Subject: New electric citrus juicer for the kitchen table

Hello,

We sell small kitchen appliances through supermarkets and want an electric citrus juicer for families who press oranges, lemons and grapefruit at breakfast. It is a low-priced product, and we expect to sell 200,000 a year.

The user presses half a fruit onto it. A light push of less than 25 N should start it, the weight of the fruit alone should not, and it must stop on letting go. It should turn at 50 to 90 rpm, so that it doesn't spatter, and keep turning under a firm push of 50 N. Some people lean on it with 130 N, and that must do no harm. Ten halves in a row are normal.

The juice should collect in a jug that goes to the table, with at least 700 ml of visible, marked capacity. Pips must stay out, and the user should be able to choose how much pulp comes through. People will carry the whole juicer by the jug's handle, so the two must not part. What the juice runs over should come off for washing in hot water. Between uses, dust and flies must be kept out.

It has to fit a cupboard space 275 mm long, 185 mm wide and 215 mm high, and weigh no more than 1.1 kg. The supply is 220 to 240 V, 50 Hz, through the flat two-pin plug of EN 50075. We need at least 0.8 m of cord, stowed on the product. It must pass IEC 60335-1 and 60335-2-14, including spilled juice.

We have an assembly hall, and regular suppliers for pressed and deep-drawn sheet metal, die casting, glass, plastics moulding, turned parts, rubber, springs, motors, electronics and printing.

Please send us a design with your reasons.

Kind regards,
Product manager, kitchen appliances

The designer's answer:

**What the hand does to it**

Three loads matter. Firm juicing is 50 N. If the torn flesh drags with 0.7 of that at a radius of 29 mm, the reamer needs 50 × 0.7 × 0.029 = 1.0 N m. Leaning is 130 N straight down, which must bypass motor and switch. The third is a pip jammed under the reamer: the stalled motor then tries to twist the jug off its base.

**Where the jug stands**

I first consider a bowl that drains into a jug beside it. A jug 100 mm across inside needs 89 mm of depth for 700 ml. With a 130 mm bowl, 104 mm over the jug and 40 mm for its handle, the length is already 274 mm of the allowed 275, without a spout or a gap.

So the jug stands on the motor base and the reamer turns above it. The spindle must then pass through the juice. A seal in the jug's floor would rub, wear and leak directly above mains parts. I mould a tube up through the jug instead. It costs about 50 ml and seals nothing by rubbing. It ends at 134 mm above the table, 5 mm above the spout's lip, so an overfull jug spills outward.

Four marks stand 12.3 mm apart. At mid-height each step holds π × (75.4² − 21²) × 12.3 = 203 ml.

**Motor and gears**

A 40 W two-pole synchronous motor turns at 3,000 rpm on 50 Hz and gives 0.04 N m. A small brush motor at 15,000 rpm would need 238:1 and another gear stage. The synchronous motor starts in either direction, so ribs and couplings have to be symmetric.

A single worm stage of about 47:1 has an efficiency near 0.4, which leaves 0.04 × 47 × 0.4 = 0.75 N m: too little. Two spur stages would need about 96 teeth on each wheel. At module 1 the last wheel is then some 96 mm across and lies over the motor's coils, in the way of rising air. I take three stages, 14:55, 14:55 and 14:43. They give 47.4:1, 63 rpm and 1.9 N m before losses. I estimate 1.4 N m at the reamer.

The fine stages have module 0.7 and the last has module 1. At 1 N m the last teeth carry 1/0.0215 = 47 N. Over 7.3 mm of face, with a form factor of 0.3, that is 21 MPa. A stall at 1.6 N m makes it 34 MPa, so the teeth's strength when warm has still to be worked out. Meshing wheels alternate between acetal and PA6, so like never runs on like.

**Starting by a push**

The push must move something down onto a switch, and that something must come back up under torque. If a hexagon coupling slid, 1.4 N m at about 6 mm would press its faces with 233 N. At a friction of 0.2 it would hold 47 N, and the juicer might not stop. So spindle and output gear move together, and the gear slides along its pinion's teeth. While they turn, friction hardly acts along the axis, and the pressed spring's 23 N lifts the gear. Stalled at 1.6 N m, teeth and pivot each bear 74 N. At a friction of 0.2 they could hold 30 N together, more than the spring lifts. So both are greased, for about 0.1 and 15 N. A spring fitted 7.2 mm short would lift with only 17.6 N as the switch trips, so I coil it 1.5 mm longer. A pip under one arm's end also pushes the spindle aside with 1.6/0.06 = 27 N, 36 mm above a neck bearing 24 mm long. The neck then bears 27 × (1 + 2 × 36/24) = 108 N and, dry, holds another 22 N. Against 37 N in all the spring lifts only as the stalled motor turns back and unloads the gears, so release from a jam is to be tested.

The spring has a rate of 1.87 N/mm and is fitted 8.7 mm short: 16.3 N at rest. The switch trips after 2.2 mm, at (8.7 + 2.2) × 1.87 = 20.4 N. After 3.5 mm a steel washer under the gear lands on a tower of the gear carrier. From there the push goes through the carrier's screws into the housing, the bottom plate and the feet. The tower's end bears it on 45 mm²: 130/45 = 2.9 MPa. At worst one screw takes 0.61 of a central push, 80 N, or 80/13.6 = 5.9 MPa under its head.

**Juice above, mains below**

The spindle carries a cap over the housing's neck. Its skirt hangs 1.5 mm below the neck's edge at rest and 5 mm when pressed. Drips land on the housing's cone and run out through drains across its shoulder. A circlip inside keeps the spindle captive, so nobody can take the cap away.

If liquid still creeps down the bearing, the output gear's closed web keeps it off the switch. What runs over the teeth, at 22 mm radius, mostly falls into a gutter of 25 mm inside radius on the carrier, and a pipe takes it to a drain in the floor. The gutter gives way to the first gear over about a quarter of the round, and a motor screw passes through its floor, so leaks there are to be tested. Everything that can be touched is plastic or rubber, which suits a plug without earth. Air enters by rimmed slots in the floor and leaves by notches behind the housing's band.

**Pulp, pips and the lock**

Exchangeable strainers would leave a loose piece in a drawer. I hang a slotted shutter under the strainer and turn it by a lever on the handle. The slots are 2 mm wide, too narrow for pips, and are arcs about points 10 mm beside the axis. A turn of 6 degrees shifts them by 2 × 10 × sin 3° = 1.05 mm, which narrows each to about 1 mm along its length. There are four settings.

The jug goes on by a bayonet: two ledges in its tube turn under lugs on the neck. Two cams in its skirt click past sprung pawls, about 1.3 mm deep.

**Making it**

At 200,000 a year I mould every plastic piece.
- Jug and cover are SAN, for clarity and stiffness.
- Strainer, shutter and reamer are PP, which stands peel oil.
- Housing and bottom plate are flame-retardant ABS.
- The carrier is flame-retardant PBT with 30% glass, because it holds live parts and all the gear centres.
- The spindle is acetal, to run dry in the neck.

A solid handle would sink, so it is a channel opened by a slide and closed with an ABS insert. Carrier and housing shrink unlike. Only the two gear pins locate them, one in a round socket and one in a slot; bosses and screws have play. Motor, switch, cord, pins, circlip, washers, screws and feet are bought. The spring is coiled from 1.2 mm stainless wire.

Assembly begins at the carrier: motor, switch, pins, two compound gears, spring, washer, output gear, with grease on its teeth and pivot. The spindle is clipped into the housing, which goes over the drive and is screwed to the carrier. Then the cord is soldered and clamped, and the bottom plate and feet close the base. The handle insert is hooked in at its top and swung home, because pushed in straight it could crack the jug. Jug, strainer with shutter, reamer and cover follow.

**Against the brief**

- Size: met, 246 × 165 × 193 mm, with 20 mm of width left for the plug.
- Mass: met by estimate, 0.93 kg; to be weighed.
- Jug: met, about 810 ml at the top mark.
- Start: met by calculation, at about 20 N; a fruit half weighs some 3 N at most.
- Stop: met by calculation while the reamer turns; missed after a jam. Even with grease and the longer spring, up to 37 N hold against 20 N, so release also needs the stalled motor to turn back, which is to be tested. Before production the switch needs a push piece of its own that carries no torque and that the fruit presses directly, since a jammed reamer would hold it down; it isn't in the model yet.
- Speed: met, 63 rpm.
- Supply: the motor is rated 230 V, 50 Hz, and the cord has the EN 50075 plug. Starting at 220 V and warmth at 240 V are to be tested.
- 50 N push: 1.4 N m against 1.0; to be tested on grapefruit at 220 V.
- 130 N: contact pressures are low, but the carrier's bending is to be tested. The fruit then drags with 130 × 0.7 × 0.029 = 2.6 N m and stalls the motor, whose warmth must be tested in that state too. The switch has 2.2 + 1.5 − 3.5 = 0.2 mm of travel left, so the tolerances of its seat must be worked out, lest it bear the push.
- Ten halves in a row: to be tested. The motor has a thermal protector and a fuse.
- Pips and pulp: met, with four settings.
- Carrying by the handle: to be tested. I estimate that with holding flanks of 45° on cams and pawls the lock would hold 1.7 N m wet against 1.6 N m from a stalled motor, which is a thin margin. So they stand at 55°, for 1.7 × tan 55° = 2.4 N m. The jug turns off harder for it, and whether a dry one still comes off by hand is to be tested.
- Washing: partly met. The captive spindle is only wiped, and the base must not be immersed. A removable spindle would bare the neck above the mains: is wiping enough for you? SAN needs a soak test with peel oil.
- Dust and flies: met. A plain round cover would leave the spout and the lever's window open, so two hoods on it reach over both, and down to 0.3 mm above the spout's edge. That takes a larger mould, and the lever is set with the cover off.
- Cord: met, 1 m, of which about 0.9 m is outside the base, wound round the drum under the housing. The plug would hang loose, so the cord's guard beside it carries a clip that snaps onto the wound turns, with a mouth of 4 mm for the cord's 5 mm.
- Standards and spillage: to be tested.
- Volume: every piece is moulded, coiled or bought. Cost: not costed.

Two more trade-offs remain. Strainer and cover only rest in the jug. For pouring, the strainer is lifted out or held by the thumb, and the cover must come off, because it reaches over the spout. And the first gear stage has little clearance left when hot, which needs checking on first mouldings.

design.py (build123d, millimetres) builds the pieces and their assembly, and ends with product, the parts list, where each made piece names the folder of its shop programs. Its other words: bodies: what moves as one, the first standing still; joins: how the copies of a body hold; joints: a tree, each at 0 in the pose drawn; after: joints that move first; holds_by: the pair that keeps a setting, or hand, or load; lifts_off: kept on by its weight, or free to be pulled out; loose: taken away before the rest moves; flexible: thin and springy; stops: copies that meet at the end of a range; couples: gears, screws, belts and cables; followers: pushed along until they touch; springs: their two ends; cables: drawn only; order: each copy with the way it comes from, and how far; show: about six seconds of the product at work; limbs: a latch, tab or flap that bends as part of its piece; carries: the load of its use; yearly: how many are made in a year; spec: the ratings, loads, sizes and flows of such a product; turn: leaves its place by turning. Part 1 of 2:

FILE: design.py
"""Electric citrus juicer with an 800 ml jug. Pieces on the spindle's axis have their origin where it meets the table."""
from math import acos, asin, cos, degrees, hypot, pi, radians, sin, tan

from build123d import *


WALL, THIN = 2, 1.5
DRAFT, PLAY = 0.6, 0.3

# Bottom plate
PLATE_R, LIP_Z, FLARE_Z, DRUM_R = 82.5, (1.5, 4), 7.8, 66
DRUM_TOP, DRUM_WALL, FLOOR_Z = 38, 2.3, 3
FOOT_R, CASE_SCREW_R = 58, 60
VENT, VENT_AT, VENT_PITCH, VENTS, VENT_RIM = (20, 2), (15, -37), 5, 7, 5  # the air's inlets
OUTLET_W, OUTLET_Z, OUTLET_WAYS = 3, 28, [*range(130, 166, 7), *range(195, 231, 7)]  # behind the housing's band
WEEP_D, WEEP_AT = 6, (36, 8)  # the drain of the floor and of the carrier's gutter

# Housing
BAND_R, BAND_Z, SHOULDER_R, SHOULDER_Z = 73.3, 20.5, 73, 38.5
APEX_Z, PITCH, DECK_Z = 73.5, 0.5, 64  # the cone falls by PITCH for each millimetre of radius
NECK_D, NECK_TOP = 23, 79
LUG_R, LUG_W, LUG_Z, LUG_T = 18.3, 9, 69, 3
PAWL_X, PAWL_W, PAWL_ROOT, PAWL_SLIT, PAWL_LEAN = 72.55, 20, 35.5, 1.5, 0.9  # two flat tongues of the band that lock the jug
PAWL_R, PAWL_H = 74.85, 5  # their noses
DRAINS, DRAIN_W, DRAIN_DEEP = 6, 24, 0.6
BOSS_D, BOSS_H, PILOT_D, CLEAR_D, WELL_D = 6.3, 10, 2.35, 3.2, 7  # for 2.9 thread-forming screws

# Jug
JUG_WALL, CONE_GAP = 2.2, 0.4
SKIRT_R, SKIRT_Z, WAIST_R, WAIST_Z, FLARE = 77, 19.5, 75, 39.5, 3.6
RIM_Z, RIM_SLOPE = 139, 5.5
TUBE_R, BORE_R, LEDGE_R, LEDGE_Z = 21.2, 18.6, 15, 66.7
TUBE_TOP, STOP_W = 134, 3  # the tube ends 5 above the spout's lip, so that an overfull jug spills outward
CAM_R, CAM_HOLD, CAM_ENTRY = 73.6, 55, 18  # crest and flanks of the cams that pass the pawls
SPOUT_X, SPOUT_R, SPOUT_H, SPOUT_LEAN, SPOUT_V = -104.5, 4, 44, 33, 18
TICKS, TICK_Z, TICK_STEP, TICK_X, TICK_L, ENGRAVED = 4, 63, 12.3, -10, 11.5, 0.3  # 200 ml a step

# Handle; SEAM, WEB, HANDLE_L and CATCHES are measured down its back from the knee
HANDLE_W, HANDLE_EDGE = 22, 7
KNEE_X, KNEE_R, RAKE = 117, 19.5, 11.6
GRIP = [(76, 90), (80.5, 122.5, 5), (101.5, 124.8, 17), (119.3, 44, 19), (155, 36)]  # the fingers' side
SEAM, WEB, HANDLE_L = 20, 21.5, 112
NOTCH_Z, INSERT_DEEP = 136, 4.5
CATCHES, CATCH_W, CATCH_DEEP, BARB = (WEB + WALL, 109.8), 6, 2.2, 0.7  # in the channel's two ends
HOOK_IN, SWING_IN = 1, 3  # the insert slides under the web by this much, held at this angle

# Strainer, shutter and cover
RIM_H, RIM_WALL, TONGUE_SKIN, KEY_T = 4, 1.7, 1.8, 1.3
SPIGOT_R, SPIGOT_H, SPIGOT_RIBS = 77.5, 4, 12
BASKET_R, BASKET_Z, BASKET_LEAN, BASKET_EDGE, BASKET_GAP = 73.3, 105.5, 1.8, 4.5, 3
SLEEVE_R, COLLAR_TOP, SLEEVE_TOP = 23, 122, 125
FUNNEL_R, GATE_R, GATE_WAY = 24.6, 29.5, 12  # the mouth that finds the jug's tube, and the strainer's gate
HOOKS, HOOK_W, HOOK_OUT, HOOK_ROOT, HOOK_SLIT = 3, 8, 0.9, 111.5, 2.5
SLOT_W, SLOT_ARC, SLOT_RADII, SLOT_ASIDE, SLOT_GROUPS = 2, 21, range(34, 65, 5), 10, 10
KNOB_R, KNOB_W, KNOB_TOP, WINDOW_R = (90, 96.5), 3.4, 155.5, (87, 95.2)
NOTCH_FLANK, NOSE_R = 35, 0.7  # the lever's detent
ARM_R, ARM_W, ARM_Z = 97, 5, (138.3, 140.7)
SETTINGS = (-3, -1, 1, 3)  # the lever's angles, from coarse to fine
COVER_T, COVER_BLEND = 1.6, 1
HOODS = [([(-113.4, 0, 4), (-70, -14, 3), (-70, 14, 3)], PLAY, 6.6),  # over the spout and the lever: plan, foot and top above the jug's rim
         ([(76, -9.5, 3), (98.8, -9.5, 3), (98.8, 9.5, 3), (76, 9.5, 3)], RIM_H, 12)]
DOME = [(43.2, 136), (40, 154), (35.3, 166), (26.2, 179.5), (16.5, 188), (0, 193.3)]
DOME_ENDS = [(-0.08, 1), (-1, 0)]

# Reamer and spindle
CONE = [(30.3, 114.5), (30, 128), (29.2, 141), (26.3, 153.5), (19.5, 165.3), (10.5, 174.8), (0, 179.8)]
CONE_ENDS, CONE_WALL = [(-0.02, 1), (-1, 0.2)], 1.8
LONG_RIB = [(32.4, 112), (32.1, 128), (31.4, 141), (28.5, 154), (21.5, 166), (12, 175.9), (2.5, 181.4)]
SHORT_RIB = [*LONG_RIB[:4], (21.1, 165.7), (9.5, 175.2)]
RIBS, RIB_V = 4, 3.2
SWEEP_R, SWEEP_H, SWEEP_W, SOCKET_D = 60, (8, 4), (12, 4), 17.8
STEM_D, CAP_D, CAP_Z = 16.4, 29, (77.5, 85.5)
STEM_TOP, JOURNAL_D, DRIVE_AF, DRIVE_TOP = 118, 17, 12, 152
RING_SHAFT, RING_BORE, RING_GROOVE = 16, 15.2, 1.1  # the spindle's end and its groove, for a circlip DIN 471 16 x 1
RING_T, RING_BACK, RING_LUG, RING_EYE = 1, 2.2, 3.7, 1.7  # that circlip

# Drive
STROKE, SHAFT_AF, SHAFT_TOP, TIP_Z = 3.5, 11, 92, 25.8
TAIL_D, POCKET_D, POCKET_DEEP = 8, 3, 0.8  # the pivot's tail, and the pocket for the gate in its tip
PINION_N, WHEEL_N, OUTPUT_N = 14, 55, 43  # 47.4 : 1, or 63 rpm
FINE, COARSE, SHIFT, BACKLASH = 0.7, 1, 0.3, 0.2  # the two modules; shift and backlash in modules
DEDENDUM, DEEP_ROOT = 1.25, 1.35  # in modules; the fine pinions' round roots lie deeper, clear of the wheels' tip corners
FLANK_DEEP = 0.75  # in modules; there a wheel's flank runs smoothly into its round root
SWELL = 0.007  # PA6 grows by this in room air, so the second wheel is moulded that much under size
WHEEL_HOLLOW = 8.5  # modules from pitch diameter to the rim's inside
FIRST_Z, SECOND_Z = (32.5, 37, 44), (38, 43.5, 51.5)  # wheel below, pinion above
PINION_Z, OUTPUT_Z, PIVOT_D, HUB_D = (32, 37.8), (47.7, 55.1), 10, 13.5  # the output gear at rest
PINS, PIN_Z = [(4, 22), (5, 26)], 29.5  # ISO 2338 pins
WASHER_BORE, WASHER_D, WASHER_T = 10.5, 20, 2  # ISO 7089 M10
SPINDLE_TURN, MESH_TEETH = 21, (-11, 12, 20)  # teeth round the output, second and first wheel to their pinions
SPRING_D, SPRING_WIRE, SPRING_COILS, SPRING_FREE = 16, 1.2, 3, 25
END_PLAY, RUNNING, SEATED = 0.5, 0.2, 0.15  # of the gears, of the spindle's bearings, and of what is pushed into a socket
PIN_PLAY, LOCATED, LEAD_IN = 0.15, 0.1, 0.7  # of the gears on their pins, and of what sets the gears' centres
PIN_TIGHT, TIGHT = 0.04, 0.06  # of the pins in the carrier, and of the pinion, which a flat drives and a clip holds
CLIP_BORE, CLIP_D, CLIP_T, CLIP_Z = 3.2, 7, 0.6, 38  # DIN 6799 3.2

# Motor, from its shaft and mounting face
STACK, STACK_AT, COIL, COIL_AT = (40, 60, 14), (0, 16, -9), (21, 24, 23), (11, 27, -9)
ROTOR_D, ROTOR_FLAT, ROTOR_DEEP, MOTOR_BOSS_D = 4, 1.5, 18, 12
MOTOR_HOLES, MOTOR_TAGS = [(14, 10), (-14, -10)], [(6, 52, -9), (-6, 52, -9)]
WAVE_BORE, WAVE_D, WAVE_T = 3.2, 7, 0.5  # DIN 137 M3 washers lock the motor's screws

# Carrier, switch and cord
CARRIER_Z, CARRIER_RIB, TOWER_D, TOWER_FOOT, BUSH_L, NEST = 29.5, 8, 13.2, 15.6, 5, 1.5
NEST_PLAY, WIDE_D, PIN_SLOT = 0.8, 3.6, 0.5  # room for shrinkage at the housing's bosses, their screws and the first pin
CARRIER_SCREWS = [(0, 33), (33, -15), (0, -52), (-40, -38)]
CARRIER = [(-53, -0.5), (-53, -30, 6), (-44, -45, 6), (-16, -41, 6), (-9, -59, 6), (5, -59, 6), (46, -12, 8),
           (46, 8, 8), (26, 34, 8), (13, 57, 4), (-13, 57, 4), (-9.5, 25, 8), (-9.5, -0.5, 1)]
GUTTER_D, GUTTER_TOP, GUTTER_W, PIPE_END = 53, 37, 11, 6.5  # under the output gear's rim; its run to the downpipe
ROOF_AT = (-10.5, 0.5, 33)  # the inner corner of the ceiling over the motor's coil
SWITCH, SWITCH_AT = (19.8, 6.4, 10.2), (12.9, 0, 14)  # a subminiature microswitch, placed by the middle between its holes
SWITCH_SPAN, SWITCH_HOLE, SWITCH_TOP, SWITCH_TAGS, SWITCH_PILOT = 9.5, 2.35, 7.3, (8.3, -0.5, -7.8), 1.75  # tags C, NO, NC
LEVER, LEVER_X, LEVER_EYE, LEVER_RISE = (23.3, 3.6, 0.3), 7.6, 0.9, 9
CORD_D, CORD_Z, PLUG_Y = 5, 16.5, 155
GUARD_D, GUARD_L, JAW_D, JAW_L, JAW_MOUTH, JAW_Z = 7, 30, 4.8, 8, 4, 6.2  # the plug's cord guard and the clip on it
GROMMET_HOLE, GROMMET_D, GROMMET_GROOVE = 8, 12, 2.5
CLAMP_Y, CLAMP_SPAN, CLAMP_GAP, CLAMP_W, CLAMP_T, CLAMP_TOOTH = 50, 14, 3.5, 10, 3, 1.5
PLUG_W, PLUG_H, PLUG_L, PRONG_D, PRONG_L, PRONG_SPAN = 35.3, 13.7, 40, 4, 19, 18.6  # EN 50075


def slope(angle):
    return tan(radians(angle))


def polar(r, angle, start=(0, 0)):
    return start[0] + r * cos(radians(angle)), start[1] + r * sin(radians(angle))


def ceiling(r):
    """Height of the housing's inside."""
    return APEX_Z - PITCH * r - WALL * hypot(1, PITCH)


def seat(spot):
    """Height of the end of a screw boss that hangs from the housing."""
    return ceiling(hypot(*spot)) - BOSS_H


def jug_r(z):
    return WAIST_R + (z - WAIST_Z) * slope(FLARE)


RIM = Plane((0, 0, RIM_Z), x_dir=(1, 0, slope(RIM_SLOPE)), z_dir=(-slope(RIM_SLOPE), 0, 1))
KNEE = (KNEE_X, RIM_Z + KNEE_X * slope(RIM_SLOPE))
BACK = Plane((KNEE[0], 0, KNEE[1]), x_dir=(slope(RAKE), 0, -1), z_dir=(1, 0, slope(RAKE)))
CHANNEL = HANDLE_W / 2 - JUG_WALL
SECOND_WAY = SPINDLE_TURN + MESH_TEETH[0] * 360 / OUTPUT_N
FIRST_WAY = SECOND_WAY + 180 + MESH_TEETH[1] * 360 / WHEEL_N
MOTOR_WAY = FIRST_WAY - 180 + MESH_TEETH[2] * 360 / WHEEL_N
SECOND_AT = polar(COARSE * (PINION_N + OUTPUT_N) / 2, SECOND_WAY)
FIRST_AT = polar(FINE * (PINION_N + WHEEL_N) / 2, FIRST_WAY, SECOND_AT)
MOTOR_AT = polar(FINE * (PINION_N + WHEEL_N) / 2, MOTOR_WAY, FIRST_AT)
MOTOR_SCREWS = [(MOTOR_AT[0] + x, MOTOR_AT[1] + y) for x, y in MOTOR_HOLES]
CASE_SCREWS = [polar(CASE_SCREW_R, a) for a in (0, 120, 240)]
CLAMP_SCREWS = [(x * CLAMP_SPAN / 2, CLAMP_Y) for x in (-1, 1)]
SWITCH_SCREWS = [SWITCH_AT[0] + x * SWITCH_SPAN / 2 for x in (-1, 1)]
SWITCH_POSTS = [(x, SWITCH[1] / 2 + BOSS_D / 2 - 1) for x in SWITCH_SCREWS]
LEVER_AT = (SWITCH_AT[0] + LEVER_X, 0, SWITCH_AT[2] + SWITCH_TOP)
CARRIER_TOP, CARRIER_LOW, CLAMP_Z = CARRIER_Z + WALL, CARRIER_Z - CARRIER_RIB, CORD_Z - CLAMP_GAP / 2
WEB_Z = sum(OUTPUT_Z) / 2 - WALL / 2
WEB_TOP, HUB_Z = WEB_Z + WALL, WEB_Z - 0.6
WASHER_Z, RING_Z = HUB_Z - WASHER_T, WEB_TOP + WALL
SPRING_L, TOWER_TOP = WASHER_Z - CARRIER_TOP, WASHER_Z - STROKE
SIEVE_Z, PULP_TURN = BASKET_Z + THIN + PLAY, SETTINGS[-1] - SETTINGS[0]
GROMMET_Y = DRUM_R - DRUM_WALL / 2 - 0.1
UNLOCK = 180 - degrees(asin((LUG_W / 2 + STOP_W) / LEDGE_R) + asin(LUG_W / 2 / LEDGE_R))


def outline(corners):
    """A polygon; a corner's third number is its radius."""
    with BuildSketch() as shape:
        Polygon(*[c[:2] for c in corners], align=None)
        for corner in corners:
            if len(corner) > 2:
                fillet(shape.vertices().sort_by_distance(corner[:2])[0], corner[2])
    return shape.sketch


def turned(*corners):
    with BuildPart() as body:
        with BuildSketch(Plane.XZ):
            add(outline(corners))
        revolve(axis=Axis.Z)
    return body.part


def across(side, half):
    """A side view, drawn out to both sides."""
    with BuildPart() as body:
        with BuildSketch(Plane.XZ.offset(-half)):
            add(side)
        extrude(amount=2 * half)
    return body.part


def wedge(half, z, lean=DRAFT):
    """Two drafted sides: 2 x half apart at height z, and wider above."""
    with BuildPart() as body:
        with BuildSketch(Plane.YZ.offset(-200)):
            Polygon(*[(s * (half + h * slope(lean)), z + h) for s, h in ((1, -50), (1, 50), (-1, 50), (-1, -50))], align=None)
        extrude(amount=400)
    return body.part


def post(d, root, tip):
    """A drafted round post or core pin, d across at its root."""
    return turned((0, root), (d / 2, root), (d / 2 - abs(tip - root) * slope(DRAFT), tip), (0, tip))


def mouth(d, z, way):
    """The countersink of a hole that goes up (1) or down (-1) from z."""
    return turned((0, z), (d / 2 + LEAD_IN, z), (d / 2 - 0.3, z + way * (LEAD_IN + 0.3)), (0, z + way * (LEAD_IN + 0.3)))


def hexagon(flats, root, tip):
    with BuildPart() as body:
        with BuildSketch(Plane.XY.offset(root)):
            RegularPolygon(flats / 2, 6, major_radius=False)
        extrude(amount=tip - root, taper=DRAFT)
    return body.part


def rod(d, z0, z1):
    return Solid.make_cylinder(d / 2, z1 - z0, Plane.XY.offset(z0))


def ring(bore, d, high):
    return turned((bore / 2, 0), (d / 2, 0), (d / 2, high), (bore / 2, high))


def layer(r, lean, h0, h1):
    """A cone of radius r at the jug's rim, between two planes parallel to that rim."""
    with BuildPart() as body:
        add(turned((0, RIM_Z - 20), (r - 20 * slope(lean), RIM_Z - 20), (r + 20 * slope(lean), RIM_Z + 20), (0, RIM_Z + 20)))
        split(bisect_by=RIM.offset(h0), keep=Keep.TOP)
        split(bisect_by=RIM.offset(h1), keep=Keep.BOTTOM)
    return body.part


def dome(points, ends, inset=0):
    """A solid dome through points (r, z) from foot to crown, or the room under a wall of inset."""
    ways = [Vector(*end).normalized() for end in ends]
    curve = Edge.make_spline(points, ways, scale=False)
    steps = [curve @ (k / 8) + (curve % (k / 8)).rotate(Axis.Z, 90) * inset for k in range(9)]
    foot, crown = (steps[0].X, points[0][1]), (0, steps[-1].Y)
    with BuildPart() as body:
        with BuildSketch(Plane.XZ):
            with BuildLine():
                Spline(foot, *steps[1:-1], crown, tangents=ways, tangent_scalars=(1, 1))
                Polyline(crown, (0, foot[1]), foot)
            make_face()
        revolve(axis=Axis.Z)
    return body.part


def under_rim(rise=0):
    """All that lies under the jug's rim and before the handle's back, or under a skin of rise on them."""
    left, low = (-150, RIM_Z - 150 * slope(RIM_SLOPE)), (KNEE_X + (KNEE[1] + 20) * slope(RAKE), -20)
    side = outline([left, (-150, -20), low, (*KNEE, KNEE_R)])
    with BuildSketch() as grown:
        add(side)
        if rise:
            offset(amount=rise, kind=Kind.INTERSECTION)
    return across(grown.sketch, 130)


def grip(inset):
    """The handle's body with its rounded finger side, or the room behind a wall of inset."""
    with BuildPart() as body:
        with BuildSketch(Plane.XZ):
            add(outline([*GRIP, (170, 100), (160, 165), (60, 165), (60, GRIP[0][1])]))
            if inset:
                offset(amount=-inset)
        extrude(amount=HANDLE_W / 2 - 0.9 * inset, both=True)
        edges = [e for e in body.edges() if abs(e.center().Y) > 1 and GRIP[0][0] - 3 < e.center().X < GRIP[-1][0] and e.center().Z < NOTCH_Z]
        fillet(edges, HANDLE_EDGE - inset)
    return body.part


def spout(inset):
    """A round-nosed V that leans out from the wall, or the channel in it."""
    top, over = RIM_Z + SPOUT_X * slope(RIM_SLOPE), 6
    tip = SPOUT_X + SPOUT_R - (SPOUT_R - inset) / sin(radians(SPOUT_V))
    side = SPOUT_H * slope(SPOUT_V)
    with BuildPart() as body:
        with BuildSketch(Plane((-over * slope(SPOUT_LEAN), 0, top + over))):
            add(outline([(tip, 0, SPOUT_R - inset), (tip + SPOUT_H, -side), (tip + SPOUT_H, side)]))
        extrude(amount=(SPOUT_H + over) / cos(radians(SPOUT_LEAN)), dir=(slope(SPOUT_LEAN), 0, -1))
    return body.part


def slots(longer=0):
    """Arcs about a point beside the axis: a turn of the shutter narrows each evenly, from 2 to 1. The shutter's are longer by that turn."""
    with BuildSketch(Plane.XY.offset(BASKET_Z - 1)) as holes:
        for r in SLOT_RADII:
            with PolarLocations(0, SLOT_GROUPS):
                SlotArc(Edge.make_circle(r, Plane((0, -SLOT_ASIDE, 0)), -SLOT_ARC / 2 - longer, SLOT_ARC / 2), SLOT_W)
    return holes.sketch


def funnel(out, z=BASKET_Z):
    """The 45 degree mouth under the basket's centre, from height z up, or a cone that lies further out."""
    r = FUNNEL_R + out * hypot(1, 1) - (z - BASKET_Z)
    return turned((0, z), (r, z), (r - 5, z + 5), (0, z + 5))


def teeth(count, module, z0, z1):
    """20 degree involute teeth with round roots. A pinion has a tooth on +x, a wheel a gap."""
    shift = SHIFT if count == PINION_N else -SHIFT
    dedendum = DEEP_ROOT if (count, module) == (PINION_N, FINE) else DEDENDUM
    r, step = module * count / 2, 360 / count
    base, tip, root = r * cos(radians(20)), r + module * (1 + shift), r - module * (dedendum - shift)
    low = max(base, r - module * (FLANK_DEEP - shift))
    involute = lambda radius: tan(acos(base / radius)) - acos(base / radius)
    half = lambda radius: degrees((pi / 2 + 2 * shift * slope(20) - BACKLASH / 2) / count + involute(r) - involute(radius))
    flank, edges = (low, (low + tip) / 2, tip), []
    for k in range(count):
        a = step * (k + 0.5 * (shift < 0))
        up, down = [polar(f, a - half(f)) for f in flank], [polar(f, a + half(f)) for f in flank[::-1]]
        edges += [Edge.make_three_point_arc(*up), Edge.make_line(up[-1], down[0]), Edge.make_three_point_arc(*down),
                  Edge.make_three_point_arc(down[-1], polar(root, a + step / 2), polar(low, a + step - half(low)))]
    return Solid.extrude(Face(Wire(edges)).moved(Pos(0, 0, z0)), (0, 0, z1 - z0))

def make_bottom_plate():
    lean, top = (DRUM_TOP - FLARE_Z) * slope(DRAFT), seat(CASE_SCREWS[0])
    with BuildPart() as plate:
        add(turned((0, FLOOR_Z), (DRUM_R - 0.6, FLOOR_Z, 1), (DRUM_R, FLARE_Z - WALL, 0.8), (PLATE_R - 1.8, LIP_Z[1] - 1.6), (PLATE_R - 1.7, LIP_Z[0]),
                   (PLATE_R, LIP_Z[0]), (PLATE_R - 0.1, LIP_Z[1], 0.8), (DRUM_R, FLARE_Z, 3), (DRUM_R - lean, DRUM_TOP),
                   (DRUM_R - DRUM_WALL + lean, DRUM_TOP), (DRUM_R - DRUM_WALL, FLOOR_Z + WALL, 0.6), (0, FLOOR_Z + WALL)))
        with Locations(*CASE_SCREWS):  # screw wells
            add(post(WELL_D + 2 * THIN, FLOOR_Z + 1, top))
            add(post(WELL_D, FLOOR_Z, top - WALL), mode=Mode.SUBTRACT)
            add(rod(CLEAR_D, top - WALL, top), mode=Mode.SUBTRACT)
        for wall, z, end, mode in ((THIN, FLOOR_Z + WALL, VENT_RIM, Mode.ADD), (0, FLOOR_Z + WALL + VENT_RIM, -VENT_RIM, Mode.SUBTRACT)):
            with BuildSketch(Plane.XY.offset(z)):  # a rim round the inlets keeps a puddle out
                with Locations(VENT_AT):
                    RectangleRounded(VENTS * VENT_PITCH + 2 * wall, VENT[0] + 2 + 2 * wall, 1.5 + wall)
            extrude(amount=end, taper=1, mode=mode)
        with BuildSketch():  # air comes in far from the motor, under which the floor is shut
            with Locations(VENT_AT), GridLocations(VENT_PITCH, 0, VENTS, 1):
                SlotOverall(*VENT, rotation=90)
            with Locations(WEEP_AT):
                Circle(WEEP_D / 2)
        extrude(amount=FLOOR_Z + WALL, mode=Mode.SUBTRACT)
        with BuildSketch(Plane.XY.offset(OUTLET_Z)):  # and leaves over the motor
            with Locations(*[Rot(0, 0, way) * Pos(DRUM_R - 1, 0) for way in OUTLET_WAYS]):
                Rectangle(3 * WALL, OUTLET_W)
        extrude(amount=DRUM_TOP - OUTLET_Z, taper=-1, mode=Mode.SUBTRACT)
        half, low = GROMMET_HOLE / 2, CORD_Z - GROMMET_HOLE / 2
        with Locations((0, DRUM_R, 0)):  # notch for the cord's grommet
            add(across(outline([(-half, low, half - 0.1), (half, low, half - 0.1), (half + 0.5, DRUM_TOP + 1), (-half - 0.5, DRUM_TOP + 1)]), 4), mode=Mode.SUBTRACT)
    return plate.part


def pawl_flats(inset=0):
    """All that lies between the two pawls' outer faces, or between faces further in."""
    return wedge(PAWL_X - inset, BAND_Z, -PAWL_LEAN).rotate(Axis.Z, 90)


def housing_body(inset=0):
    """The solid cone with its band, or the room under a wall of inset."""
    apex = APEX_Z - inset * hypot(1, PITCH)
    deck, shoulder = DECK_Z - inset, SHOULDER_Z - inset
    return turned((0, BAND_Z), (BAND_R - inset, BAND_Z), (SHOULDER_R - inset, shoulder, 0.6), ((apex - shoulder) / PITCH, shoulder),
                  ((apex - deck) / PITCH, deck, 4), (0, deck)) & pawl_flats()

def pawl_windows():
    """The gaps in the band, in which the pawls hang."""
    with BuildPart() as windows:
        with BuildSketch(Plane.XY.offset(BAND_Z)):
            with GridLocations(2 * (BAND_R - WALL), 0, 2, 1):
                Rectangle(3 * WALL, PAWL_W + 2 * PAWL_SLIT)
        extrude(amount=PAWL_ROOT - BAND_Z, taper=DRAFT)
    return windows.part


def ridges(crest, y, foot, flanks, z, high, lean):
    """Two opposite upright ridges that lean inward: the pawls' noses or the jug's cams. The crest is 1 wide, about y."""
    runs = [0.5 + abs(foot - crest) / slope(flank) for flank in flanks]
    with BuildPart() as ridge:
        with BuildSketch(Plane.XY.offset(z)):
            Polygon((foot, y - runs[0]), (crest, y - 0.5), (crest, y + 0.5), (foot, y + runs[1]), align=None)
        extrude(amount=high / cos(radians(lean)), dir=(-slope(lean), 0, 1))
    return PolarLocations(0, 2) * ridge.part


def make_housing():
    bore = JOURNAL_D + RUNNING
    with BuildPart() as inside:  # bosses, pin sockets and rings
        for spot in CASE_SCREWS + CARRIER_SCREWS:
            with Locations(spot):
                add(post(BOSS_D, seat(spot) + BOSS_H + 3, seat(spot)))
                add(post(PILOT_D, seat(spot), seat(spot) + BOSS_H - 0.7), mode=Mode.SUBTRACT)
        for spot, (d, _), gear in zip((FIRST_AT, SECOND_AT), PINS, (FIRST_Z, SECOND_Z)):
            with Locations(spot):
                add(post(d + 3.6, DECK_Z, gear[2] + END_PLAY))
        add(post(bore + 2 * THIN + 0.6, DECK_Z, RING_Z + RING_T))  # its end stops the spindle's circlip
        add(turned((DRUM_R - 1.7, DRUM_TOP), (DRUM_R - 0.15, DRUM_TOP), (DRUM_R + 0.1, PAWL_ROOT), (DRUM_R + 1.4, PAWL_ROOT),
                   (DRUM_R + 1.6, DRUM_TOP + 2), (DRUM_R - 1.8, DRUM_TOP + 2)))  # the seat of the drum's rim
        with BuildSketch(Plane.XY.offset(PAWL_ROOT)):  # pads that stiffen the pawls' roots
            with GridLocations(2 * (DRUM_R + 3.5), 0, 2, 1):
                Rectangle(6.6, PAWL_W + 4 * PAWL_SLIT)
        extrude(amount=2.5)
        with BuildSketch(Plane.XY.offset(DRUM_TOP + 2)):  # a finger that shuts the drum's notch over the grommet
            with Locations((0, GROMMET_Y)):
                Rectangle(GROMMET_HOLE, WALL)
        extrude(amount=CORD_Z + GROMMET_HOLE / 2 - DRUM_TOP - 2, taper=DRAFT)
        add(housing_body(WALL / 2), mode=Mode.INTERSECT)
    with BuildPart() as housing:
        add(housing_body())
        add(housing_body(WALL), mode=Mode.SUBTRACT)
        add(inside.part)
        # The gear pins are the carrier's two dowels: the second stands in a round socket, the first in a slot that points to it
        for spot, (d, _), gear, longer in zip((FIRST_AT, SECOND_AT), PINS, (FIRST_Z, SECOND_Z), (PIN_SLOT, 0)):
            with BuildSketch(Plane.XY.offset(gear[2])):
                with Locations(spot):
                    SlotCenterToCenter(longer, d + LOCATED, rotation=FIRST_WAY)
            extrude(amount=ceiling(hypot(*spot) + d / 2) + PLAY - gear[2], mode=Mode.SUBTRACT)
            with Locations(spot):
                add(mouth(d, gear[2] + END_PLAY, 1), mode=Mode.SUBTRACT)
        add(post(NECK_D, DECK_Z, NECK_TOP))
        fillet(housing.edges().sort_by_distance((NECK_D / 2, 0, DECK_Z)).filter_by(GeomType.CIRCLE)[0], WALL)
        with BuildSketch(Plane.XY.offset(LUG_Z)):  # bayonet lugs
            Circle(LUG_R)
            Rectangle(2 * LUG_R + 1, LUG_W, mode=Mode.INTERSECT)
        extrude(amount=LUG_T)
        add(pawl_windows(), mode=Mode.SUBTRACT)
        with BuildPart():  # the pawls, which spring inward as the jug's cams pass
            add(pawl_windows())
            for limit in (pawl_flats(), wedge(PAWL_W / 2, BAND_Z)):
                add(limit, mode=Mode.INTERSECT)
            add(pawl_flats(THIN), mode=Mode.SUBTRACT)
            add(ridges(PAWL_R, 0, PAWL_X - 0.5, (CAM_HOLD, CAM_HOLD), BAND_Z, PAWL_H, 8))
        with BuildSketch(Plane.XY.offset(SHOULDER_Z - DRAIN_DEEP)):  # what drips down the jug's tube drains across the shoulder
            with PolarLocations(SHOULDER_R, DRAINS, 180 / DRAINS):
                Rectangle(7, DRAIN_W)
        extrude(amount=3, mode=Mode.SUBTRACT)
        add(post(bore, NECK_TOP, WEB_TOP), mode=Mode.SUBTRACT)  # the spindle's bearing
    return housing.part


def jug_floor(r, rise=0):
    """Height of the underside of the jug's cone."""
    return APEX_Z + CONE_GAP + rise - PITCH * r


def handle_rooms():
    """The pocket for the lever and the channel for the insert, with a web between."""
    root, far, low, high = jug_r(NOTCH_Z) + 0.5, KNEE_X + 20, NOTCH_Z - 20, KNOB_TOP
    with BuildPart() as pocket:
        add(grip(JUG_WALL))
        add(wedge(CHANNEL + 0.1, KNEE[1]), mode=Mode.INTERSECT)
        add(across(outline([(WAIST_R, NOTCH_Z), (root, NOTCH_Z), (root + 0.4, low), (far, low), (far, high), (WAIST_R, high)]), HANDLE_W), mode=Mode.INTERSECT)
        split(bisect_by=Plane(BACK.from_local_coords((WEB, 0, 0)), z_dir=BACK.x_dir), keep=Keep.BOTTOM)
    with BuildPart() as channel:
        add(grip(JUG_WALL))
        add(wedge(CHANNEL, 0).moved(BACK.location), mode=Mode.INTERSECT)
        split(bisect_by=Plane(BACK.from_local_coords((WEB + WALL, 0, 0)), z_dir=BACK.x_dir), keep=Keep.TOP)
        split(bisect_by=Plane.YZ.offset(root + 5), keep=Keep.TOP)
    return pocket.part, channel.part


def catch_windows():
    """Upright windows for the insert's barbs, in the web and under the handle's end, where the channel drains."""
    spots = [BACK.from_local_coords((s, 0, 0.2 - CATCH_DEEP)) for s in CATCHES]
    return [Pos(spot) * Box(3, CATCH_W + 1, 7, align=(Align.MAX, Align.CENTER, Align.CENTER), mode=Mode.PRIVATE) for spot in spots]


def make_jug():
    top, gutter, lean = RIM_Z + 12, SHOULDER_Z + WALL, (TUBE_TOP - LEDGE_Z) * slope(DRAFT)
    rise = JUG_WALL + 0.1
    with BuildPart() as hollow:
        add(turned((0, SKIRT_Z), (SKIRT_R - 1.8, SKIRT_Z), (SHOULDER_R + PLAY, SHOULDER_Z), ((jug_floor(0) - SHOULDER_Z) / PITCH, SHOULDER_Z),
                   (BORE_R + 0.1, jug_floor(BORE_R + 0.1), 1), (BORE_R, LEDGE_Z), (0, LEDGE_Z)))
        behind = -1 - (PAWL_R - CAM_R) / slope(CAM_HOLD) - 0.05  # locked, each cam lies behind a pawl's nose
        add(ridges(CAM_R, behind, SKIRT_R - 1, (CAM_ENTRY, CAM_HOLD), SKIRT_Z, SHOULDER_Z - SKIRT_Z, PAWL_LEAN), mode=Mode.SUBTRACT)
    with BuildPart() as jug:
        add(turned((0, SKIRT_Z), (SKIRT_R, SKIRT_Z), (WAIST_R, WAIST_Z), (jug_r(top), top), (0, top)))
        add(spout(0))
        add(grip(0))
        add(under_rim(), mode=Mode.INTERSECT)
        add(turned((0, LEDGE_Z), (BORE_R, LEDGE_Z), (BORE_R + lean, TUBE_TOP), (TUBE_R - lean, TUBE_TOP), (TUBE_R, jug_floor(TUBE_R, rise), 3),
                   ((jug_floor(0, rise) - gutter) / PITCH, gutter), (jug_r(gutter) - JUG_WALL, gutter, 1),
                   (jug_r(top + 9) - JUG_WALL, top + 9), (0, top + 9)), mode=Mode.SUBTRACT)
        add(hollow.part, mode=Mode.SUBTRACT)
        add(spout(WALL), mode=Mode.SUBTRACT)
        add(handle_rooms(), mode=Mode.SUBTRACT)
        add(catch_windows(), mode=Mode.SUBTRACT)
        with BuildPart(mode=Mode.PRIVATE) as ledge:  # a ramp leads it under the lug, as far as its stop
            y, z = LUG_W / 2, LUG_Z - PLAY
            with BuildSketch(Plane.YZ):
                Polygon((-y - STOP_W, LEDGE_Z), (y + STOP_W, LEDGE_Z), (y + STOP_W, LUG_Z + WALL), (y, LUG_Z + WALL), (y, z), (-y, z),
                        (-y - STOP_W, z - 0.8), align=None)
            extrude(amount=TUBE_R)
            add(rod(2 * BORE_R + 2, LEDGE_Z, NECK_TOP), mode=Mode.INTERSECT)
            add(rod(2 * LEDGE_R, LEDGE_Z, NECK_TOP), mode=Mode.SUBTRACT)
        with PolarLocations(0, 2):
            add(ledge.part)
        with BuildPart(mode=Mode.PRIVATE) as ticks:
            with BuildSketch(Plane.XZ):
                with Locations(*[(TICK_X, TICK_Z + k * TICK_STEP) for k in range(TICKS)]):
                    Circle(1.1)
                    Rectangle(TICK_L, 0.8, align=(Align.MIN, Align.CENTER))
            extrude(amount=PLATE_R)
            add(turned((0, WAIST_Z), (WAIST_R - ENGRAVED, WAIST_Z), (jug_r(top) - ENGRAVED, top), (0, top)), mode=Mode.SUBTRACT)
        add(ticks.part, mode=Mode.SUBTRACT)
    return jug.part


def make_handle_insert():
    """x runs down the handle's back, z out of it."""
    start, half, rib, high = SEAM + PLAY, HANDLE_W / 2, CHANNEL - PLAY / 2, RIM_H - PLAY
    with BuildPart() as insert:
        with BuildSketch():
            add(outline([(start, -half), (HANDLE_L + 1, -half, HANDLE_EDGE), (HANDLE_L + 1, half, HANDLE_EDGE), (start, half)]))
        extrude(amount=RIM_H, taper=2)
        add(across(outline([(0, 0), (HANDLE_L + 0.5, 0), (HANDLE_L - 3, high, 9), (0, high)]), HANDLE_W), mode=Mode.INTERSECT)
        for inset, z, rise, mode in ((0, 0, -INSERT_DEEP, Mode.ADD), (KEY_T, -INSERT_DEEP, INSERT_DEEP + high - WALL, Mode.SUBTRACT)):
            top, end, y = CATCHES[0] + LOCATED + inset, CATCHES[1] - 1.2 - inset, rib - inset
            with BuildSketch(Plane.XY.offset(z)):  # a hollow plug in the handle's channel
                add(outline([(top, -y), (end, -y, 5.5 - inset), (end, y, 5.5 - inset), (top, y)]))
            extrude(amount=rise, taper=1, mode=mode)
        for s, way, root in zip(CATCHES, (-1, 1), (0.8, 2)):  # a barb at each end
            add(across(outline([(s - way * root, -CATCH_DEEP - 2.1), (s + way * BARB, -CATCH_DEEP - 0.5), (s + way * BARB, -CATCH_DEEP),
                                (s - way * root, -CATCH_DEEP)]), CATCH_W / 2))
    return insert.part


def basket(inset):
    """The solid outer basket, or what lies inside a wall of inset."""
    top = RIM_Z + 15
    r, z = BASKET_R - inset, BASKET_Z + inset
    return turned((0, z), (r, z, max(BASKET_EDGE - inset, 1)), (r + (top - z) * slope(BASKET_LEAN), top), (0, top))


def make_strainer():
    rim = jug_r(RIM_Z)
    with BuildPart() as tongue:  # its top is flat across
        with BuildSketch(Plane.XY.offset(KNOB_TOP)):
            side = [(rim - 2.5, HANDLE_W - 2), (rim, HANDLE_W / 2 + 0.15, 6), (KNEE_X + 15, HANDLE_W / 2 + 0.15)]
            add(outline(side + [(x, -y, *radius) for x, y, *radius in side[::-1]]))
        extrude(amount=-35, taper=DRAFT)
        add(under_rim(RIM_H), mode=Mode.INTERSECT)
        add(under_rim(), mode=Mode.SUBTRACT)
        with BuildPart():  # keys in the handle's pocket
            add(under_rim(1))
            add(wedge(CHANNEL - PLAY, RIM_Z), mode=Mode.INTERSECT)
            add(under_rim(-WALL), mode=Mode.SUBTRACT)
        with BuildPart(mode=Mode.SUBTRACT):
            add(under_rim(RIM_H - TONGUE_SKIN))
            add(wedge(CHANNEL - PLAY - KEY_T, RIM_Z, -DRAFT), mode=Mode.INTERSECT)
        split(bisect_by=Plane(BACK.from_local_coords((SEAM, 0, 0)), z_dir=BACK.x_dir), keep=Keep.BOTTOM)
        split(bisect_by=Plane.YZ.offset(SPIGOT_R), keep=Keep.TOP)
        add(layer(rim - 1, FLARE, -9, 9), mode=Mode.SUBTRACT)
    with BuildPart() as spigot:
        add(layer(rim - JUG_WALL - 0.2, FLARE, -SPIGOT_H, 0))
        with BuildSketch(Plane.XY.offset(RIM_Z)):
            with PolarLocations(SPIGOT_R, SPIGOT_RIBS, 180 / SPIGOT_RIBS):
                Circle(2)
        extrude(amount=20, both=True, mode=Mode.INTERSECT)
        add(layer(SPIGOT_R, FLARE, -SPIGOT_H, 0))
        add(layer(SPIGOT_R - RIM_WALL, -DRAFT, -9, 1), mode=Mode.SUBTRACT)
    with BuildPart() as strainer:
        add(basket(THIN + PLAY))
        split(bisect_by=RIM.offset(1), keep=Keep.BOTTOM)
        add(layer(rim + PLAY, FLARE, 0, RIM_H))
        add([spigot.part, tongue.part])
        add(layer(rim + PLAY - RIM_WALL, FLARE, RIM_H - COVER_T, 9), mode=Mode.SUBTRACT)  # rebate for the cover
        add(basket(2 * THIN + PLAY), mode=Mode.SUBTRACT)
        add(post(2 * (SLEEVE_R + PLAY + THIN), SIEVE_Z + 1, COLLAR_TOP))  # collar on which the shutter hangs
        add(funnel(2 * THIN + PLAY, SIEVE_Z))
        add([post(2 * (SLEEVE_R + PLAY), COLLAR_TOP, SIEVE_Z), funnel(THIN + PLAY, SIEVE_Z)], mode=Mode.SUBTRACT)
        extrude(slots(), amount=6, mode=Mode.SUBTRACT)
        half = (SETTINGS[1] - SETTINGS[0]) / 2
        deep = WINDOW_R[1] * radians(half) * slope(NOTCH_FLANK)
        notches = [polar(WINDOW_R[1] + deep * (k % 2), SETTINGS[0] + (k - 1) * half) for k in range(2 * len(SETTINGS) + 1)]
        with BuildSketch(Plane.XY.offset(RIM_Z)):  # the lever's window, with a notch for each setting
            Polygon((WINDOW_R[0], notches[0][1]), *notches, (WINDOW_R[0], notches[-1][1]), align=None)
        extrude(amount=20, mode=Mode.SUBTRACT)
        with BuildSketch(RIM.offset(RIM_H)):  # ticks
            for k, a in enumerate(SETTINGS):
                with Locations(polar(WINDOW_R[0] - 2.5, a)):
                    Rectangle(3.5 - 0.5 * k, 1.2)
        extrude(amount=-ENGRAVED, mode=Mode.SUBTRACT)
    return strainer.part


def hook_rooms():
    """The opening in the shutter's floor under a hook, and the slits that let the hook spring."""
    tip = COLLAR_TOP + HOOK_OUT - PLAY
    with BuildPart() as window:
        add(turned((SLEEVE_R - 0.3, BASKET_Z), (SLEEVE_R + 2.2, BASKET_Z), (SLEEVE_R + 1.9, tip), (SLEEVE_R - 0.15, tip)))
        add(wedge(HOOK_W / 2 + 0.2, tip, -DRAFT), mode=Mode.INTERSECT)
        split(bisect_by=Plane.YZ, keep=Keep.TOP)
    with BuildPart() as slits:
        with BuildSketch(Plane.XY.offset(HOOK_ROOT)):
            with Locations((SLEEVE_R - 1, 0)), GridLocations(0, HOOK_W + HOOK_SLIT, 1, 2):
                Rectangle(4.5, HOOK_SLIT)
        extrude(amount=SLEEVE_TOP + 1 - HOOK_ROOT, taper=-DRAFT)
    return window.part, slits.part


def make_shutter():
    lever, (window, slits) = Rot(0, 0, SETTINGS[0]), hook_rooms()
    with BuildPart() as arm:
        for z in (ARM_Z[1], KNOB_TOP + 1):  # the knob, whose nose clicks from notch to notch
            lean = (z - ARM_Z[1]) * slope(DRAFT)
            back, nose, y = KNOB_R[0] + lean, KNOB_R[1] - lean / cos(radians(NOTCH_FLANK)), KNOB_W / 2 - lean
            cheek = nose - y * slope(NOTCH_FLANK)
            with BuildSketch(Plane.XY.offset(z)):
                add(outline([(back, -y, y - 0.3), (cheek, -y), (nose, 0, NOSE_R - lean), (cheek, y), (back, y, y - 0.3)]))
        loft(ruled=True)
        back, nose = KNOB_R[0] - 0.1, KNOB_R[1]
        add(across(outline([(back, ARM_Z[1]), (nose, ARM_Z[1]), (nose, KNOB_TOP, 3), (back, KNOB_TOP, 3)]), ARM_W), mode=Mode.INTERSECT)
        add(across(outline([(BASKET_R - 1, ARM_Z[0]), (ARM_R, ARM_Z[0]), (ARM_R, ARM_Z[1]), (BASKET_R - 1, ARM_Z[1])]), ARM_W / 2))
    with BuildPart() as hook:  # it hangs on a 45 degree ramp, so that the shutter pulls off for washing
        r, low, tip = SLEEVE_R - 0.5, COLLAR_TOP - PLAY - 0.5, COLLAR_TOP + HOOK_OUT - PLAY
        add(turned((r, low), (SLEEVE_R + HOOK_OUT, tip), (SLEEVE_R + HOOK_OUT, tip + 0.3), (r + 0.3, SLEEVE_TOP), (r, SLEEVE_TOP)))
        with Locations((SLEEVE_R, 0, COLLAR_TOP)):
            Box(HOOK_W, HOOK_W, HOOK_W, mode=Mode.INTERSECT)
    with BuildPart() as shutter:
        add(basket(0))
        split(bisect_by=RIM.offset(-BASKET_GAP), keep=Keep.BOTTOM)
        with Locations(lever), Locations((BASKET_R, 0, ARM_Z[1])):
            Box(10, 2 * ARM_W, 10, align=(Align.CENTER, Align.CENTER, Align.MIN), mode=Mode.SUBTRACT)
        add(arm.part.moved(lever))
        add(basket(THIN), mode=Mode.SUBTRACT)
        add([post(2 * SLEEVE_R + 0.1, BASKET_Z + 1, SLEEVE_TOP), funnel(THIN)])  # sleeve with snap hooks
        with PolarLocations(0, HOOKS, 90):
            add(window, mode=Mode.SUBTRACT)
            add(hook.part)
            add(slits, mode=Mode.SUBTRACT)
        add([post(2 * (SLEEVE_R - THIN + 0.1), BASKET_Z, SLEEVE_TOP), funnel(0)], mode=Mode.SUBTRACT)
        extrude(slots(PULP_TURN), amount=3, mode=Mode.SUBTRACT)
        with Locations(polar(GATE_R, GATE_WAY - PULP_TURN / 2)):  # room for the stub of the strainer's gate
            add(rod(7, BASKET_Z, SIEVE_Z), mode=Mode.SUBTRACT)
    return shutter.part


def hood(plan, low, high, inset=0):
    """A solid hood between two planes parallel to the jug's rim, or the room under a wall of inset."""
    with BuildPart() as body:
        with BuildSketch(Plane.XY.offset(RIM_Z - 15)):
            add(outline(plan))
            if inset:
                offset(amount=-inset)
        extrude(amount=40, taper=DRAFT)
        split(bisect_by=RIM.offset(high - inset), keep=Keep.BOTTOM)
        split(bisect_by=RIM.offset(low), keep=Keep.TOP)
    return body.part

def make_cover():
    with BuildPart() as cover:
        add(dome(DOME, DOME_ENDS))
        split(bisect_by=RIM.offset(RIM_H - COVER_T / 2), keep=Keep.TOP)
        add(layer(jug_r(RIM_Z) - RIM_WALL, FLARE, RIM_H - COVER_T, RIM_H))
        add(dome(DOME, DOME_ENDS, COVER_T), mode=Mode.SUBTRACT)
        for rise, radius in ((RIM_H, COVER_BLEND), (RIM_H - COVER_T, COVER_BLEND + COVER_T)):  # the dome's foot
            plate = cover.faces().filter_by(GeomType.PLANE).sort_by_distance(RIM.from_local_coords((0, 60, rise)))[0]
            fillet(plate.inner_wires().edges(), radius)
        over_spout, over_lever = HOODS
        with BuildPart():
            add(hood(*over_spout))
            add(layer(jug_r(RIM_Z) + PLAY, -DRAFT, -9, RIM_H), mode=Mode.SUBTRACT)  # it steps over the strainer's rim
            add(hood(*over_lever))
        add([hood(plan, 0, high, COVER_T) for plan, _, high in HOODS], mode=Mode.SUBTRACT)  # open below, for the mould's core
    return cover.part


def cone_rib(crest):
    with BuildPart() as rib:
        with BuildLine(Plane.XZ) as path:
            Spline(*crest)
        with BuildSketch(Plane(path.line @ 0, x_dir=(0, 1, 0), z_dir=path.line % 0)):
            Polygon((0, 0), (RIB_V, RIB_V), (-RIB_V, RIB_V), align=None)
        sweep()
    return rib.part


def make_reamer():
    r, foot = CONE[0]
    with BuildPart() as room:
        add(dome(CONE, CONE_ENDS, CONE_WALL))
        with BuildPart(mode=Mode.SUBTRACT):  # socket for the spindle
            add(post(SOCKET_D, CONE[-1][1], STEM_TOP))
            add(hexagon(DRIVE_AF + RUNNING, STEM_TOP, CONE[-1][1]), mode=Mode.SUBTRACT)
    with BuildPart() as reamer:
        add(dome(CONE, CONE_ENDS))
        for crest, turn in ((LONG_RIB, 0), (SHORT_RIB, 180 / RIBS)):
            with PolarLocations(0, RIBS, turn):
                add(cone_rib(crest))
        split(bisect_by=Plane.XY.offset(foot), keep=Keep.TOP)
        with BuildPart():  # two arms that stir the pulp over the slots
            add(across(outline([(-SWEEP_R, foot), (SWEEP_R, foot), (SWEEP_R - 1, foot + SWEEP_H[1], 2), (r, foot + SWEEP_H[0]),
                                (-r, foot + SWEEP_H[0]), (1 - SWEEP_R, foot + SWEEP_H[1], 2)]), WALL))
            add(wedge(WALL / 2, foot, -1), mode=Mode.INTERSECT)
            with BuildSketch(Plane.XY.offset(foot)):  # their foot bears the stalled motor when a pip jams
                side = [(x, SWEEP_W[abs(x) > r] / 2, 1) for x in (SWEEP_R + 0.5, r, -r, -SWEEP_R - 0.5)]
                add(outline(side + [(x, -y, radius) for x, y, radius in side[::-1]]))
            extrude(amount=WALL)
        add(room.part, mode=Mode.SUBTRACT)
    return reamer.part

def make_spindle():
    r, under, low = CAP_D / 2, CAP_Z[1] - THIN, RING_Z + RING_GROOVE
    with BuildPart() as spindle:
        add(turned((0, low), (JOURNAL_D / 2 - (under - low) * slope(DRAFT), low), (JOURNAL_D / 2, under), (r - THIN - 0.4, under, 0.4),
                   (r - THIN, CAP_Z[0]), (r, CAP_Z[0]), (r - 0.5, CAP_Z[1], 1.5), (STEM_D / 2 + 0.1, CAP_Z[1], 0.5), (STEM_D / 2 - 0.25, STEM_TOP), (0, STEM_TOP)))
        add(hexagon(DRIVE_AF, STEM_TOP, DRIVE_TOP))
        chamfer(spindle.edges().group_by(Axis.Z)[-1], 0.8)
        # It stands on the output gear's web, and a circlip under the neck's sleeve keeps its cap over the neck for good
        add([rod(RING_SHAFT, WEB_TOP, RING_Z), rod(RING_BORE, RING_Z, low)])
        add(hexagon(SHAFT_AF + SEATED, WEB_TOP, SHAFT_TOP + 1), mode=Mode.SUBTRACT)
        add(post(SHAFT_AF - 1, SHAFT_TOP, STEM_TOP - WALL), mode=Mode.SUBTRACT)
        add(post(DRIVE_AF - 4, STEM_TOP - WALL, DRIVE_TOP - WALL), mode=Mode.SUBTRACT)
    return spindle.part


def make_output_gear():  # one with its shaft: it slides along the last pinion's teeth, and its shut web roofs the switch
    hollow, low = COARSE * (OUTPUT_N - WHEEL_HOLLOW), TOWER_TOP - BUSH_L - LEAD_IN
    with BuildPart() as gear:
        add(teeth(OUTPUT_N, COARSE, *OUTPUT_Z))
        add([post(hollow, OUTPUT_Z[0], WEB_Z), post(hollow, OUTPUT_Z[1], WEB_TOP)], mode=Mode.SUBTRACT)
        fillet(gear.edges().filter_by(GeomType.CIRCLE).filter_by_position(Axis.Z, WEB_Z - 0.1, WEB_TOP + 0.1), WALL / 2)
        add([hexagon(SHAFT_AF, WEB_TOP, SHAFT_TOP), rod(HUB_D, HUB_Z, WEB_Z), post(PIVOT_D, HUB_Z, low)])
        chamfer(gear.edges().group_by(Axis.Z)[-1], 0.6)
        chamfer(gear.edges().group_by(Axis.Z)[0], LEAD_IN)
        add(post(TAIL_D, HUB_Z, TIP_Z))  # it presses the switch's lever with the rim round the gate's pocket
        chamfer(gear.edges().group_by(Axis.Z)[0], 1.7)
        add([post(SHAFT_AF - 3.8, SHAFT_TOP, WEB_TOP - 1), post(TAIL_D - 3.6, WEB_TOP, TIP_Z + 3),
             post(POCKET_D, TIP_Z, TIP_Z + POCKET_DEEP)], mode=Mode.SUBTRACT)
    return gear.part


def compound_gear(levels, wheel_module, pinion_module, pin_d, hub):
    with BuildPart() as gear:
        add(teeth(WHEEL_N, wheel_module, *levels[:2]))
        add(post(wheel_module * (WHEEL_N - WHEEL_HOLLOW), levels[0], levels[1] - WALL), mode=Mode.SUBTRACT)
        add(teeth(PINION_N, pinion_module, *levels[1:]))
        if hub:
            add(post(pin_d + 3.3, levels[1] - WALL, levels[0]))
        add(rod(pin_d + PIN_PLAY, levels[0], levels[2]), mode=Mode.SUBTRACT)
    return gear.part


def make_first_gear():
    return compound_gear(FIRST_Z, FINE, FINE, PINS[0][0], hub=False)


def make_second_gear():
    return compound_gear(SECOND_Z, FINE * (1 - SWELL), COARSE, PINS[1][0], hub=True)


def flatted(d, flat, z0, z1):
    with BuildPart() as bar:
        add(rod(d, z0, z1))
        split(bisect_by=Plane.YZ.offset(flat), keep=Keep.BOTTOM)
    return bar.part


def make_pinion():
    with BuildPart() as pinion:
        add(teeth(PINION_N, FINE, *PINION_Z))
        add(flatted(ROTOR_D - TIGHT, ROTOR_FLAT - TIGHT / 2, *PINION_Z), mode=Mode.SUBTRACT)
    return pinion.part


def switch_room():
    """The flat seat of the switch, with the pilot holes for its screws."""
    with BuildPart() as room:
        with Locations((SWITCH_AT[0], 0, CARRIER_LOW)):
            Box(SWITCH[0], SWITCH[1], 2 * SWITCH[2], align=(Align.CENTER, Align.CENTER, Align.MAX))
        with BuildSketch(Plane.XZ):
            with Locations(*[(x, SWITCH_AT[2]) for x in SWITCH_SCREWS]):
                Circle(SWITCH_PILOT / 2)
        extrude(amount=-SWITCH[1] / 2 - BOSS_D)
    return room.part


def gutter_plan(inset=0):
    """The gutter, which gives way to the first wheel and runs out to the downpipe, or its floor inside a kerb of inset."""
    with BuildSketch() as plan:
        Circle(GUTTER_D / 2 - inset)
        SlotArc(Edge.make_line((0, 0), WEEP_AT), GUTTER_W - 2 * inset)
        with Locations(FIRST_AT):
            Circle(FINE * WHEEL_N / 2 + THIN + inset, mode=Mode.SUBTRACT)
    return plan.sketch


def coil_room(wall=0):
    """The room for the motor's coil under the gutter, or that room with its roof and walls."""
    (x, y, z), side = ROOF_AT, GUTTER_D / 2 + 2 * wall
    with BuildPart() as room:
        with BuildSketch(Plane.XY.offset(CARRIER_Z)):
            with Locations((x + wall, y - wall)):
                RectangleRounded(side, side, 0.5 + wall, align=(Align.MAX, Align.MIN))
        extrude(amount=z + wall - CARRIER_Z, taper=DRAFT)
    return room.part
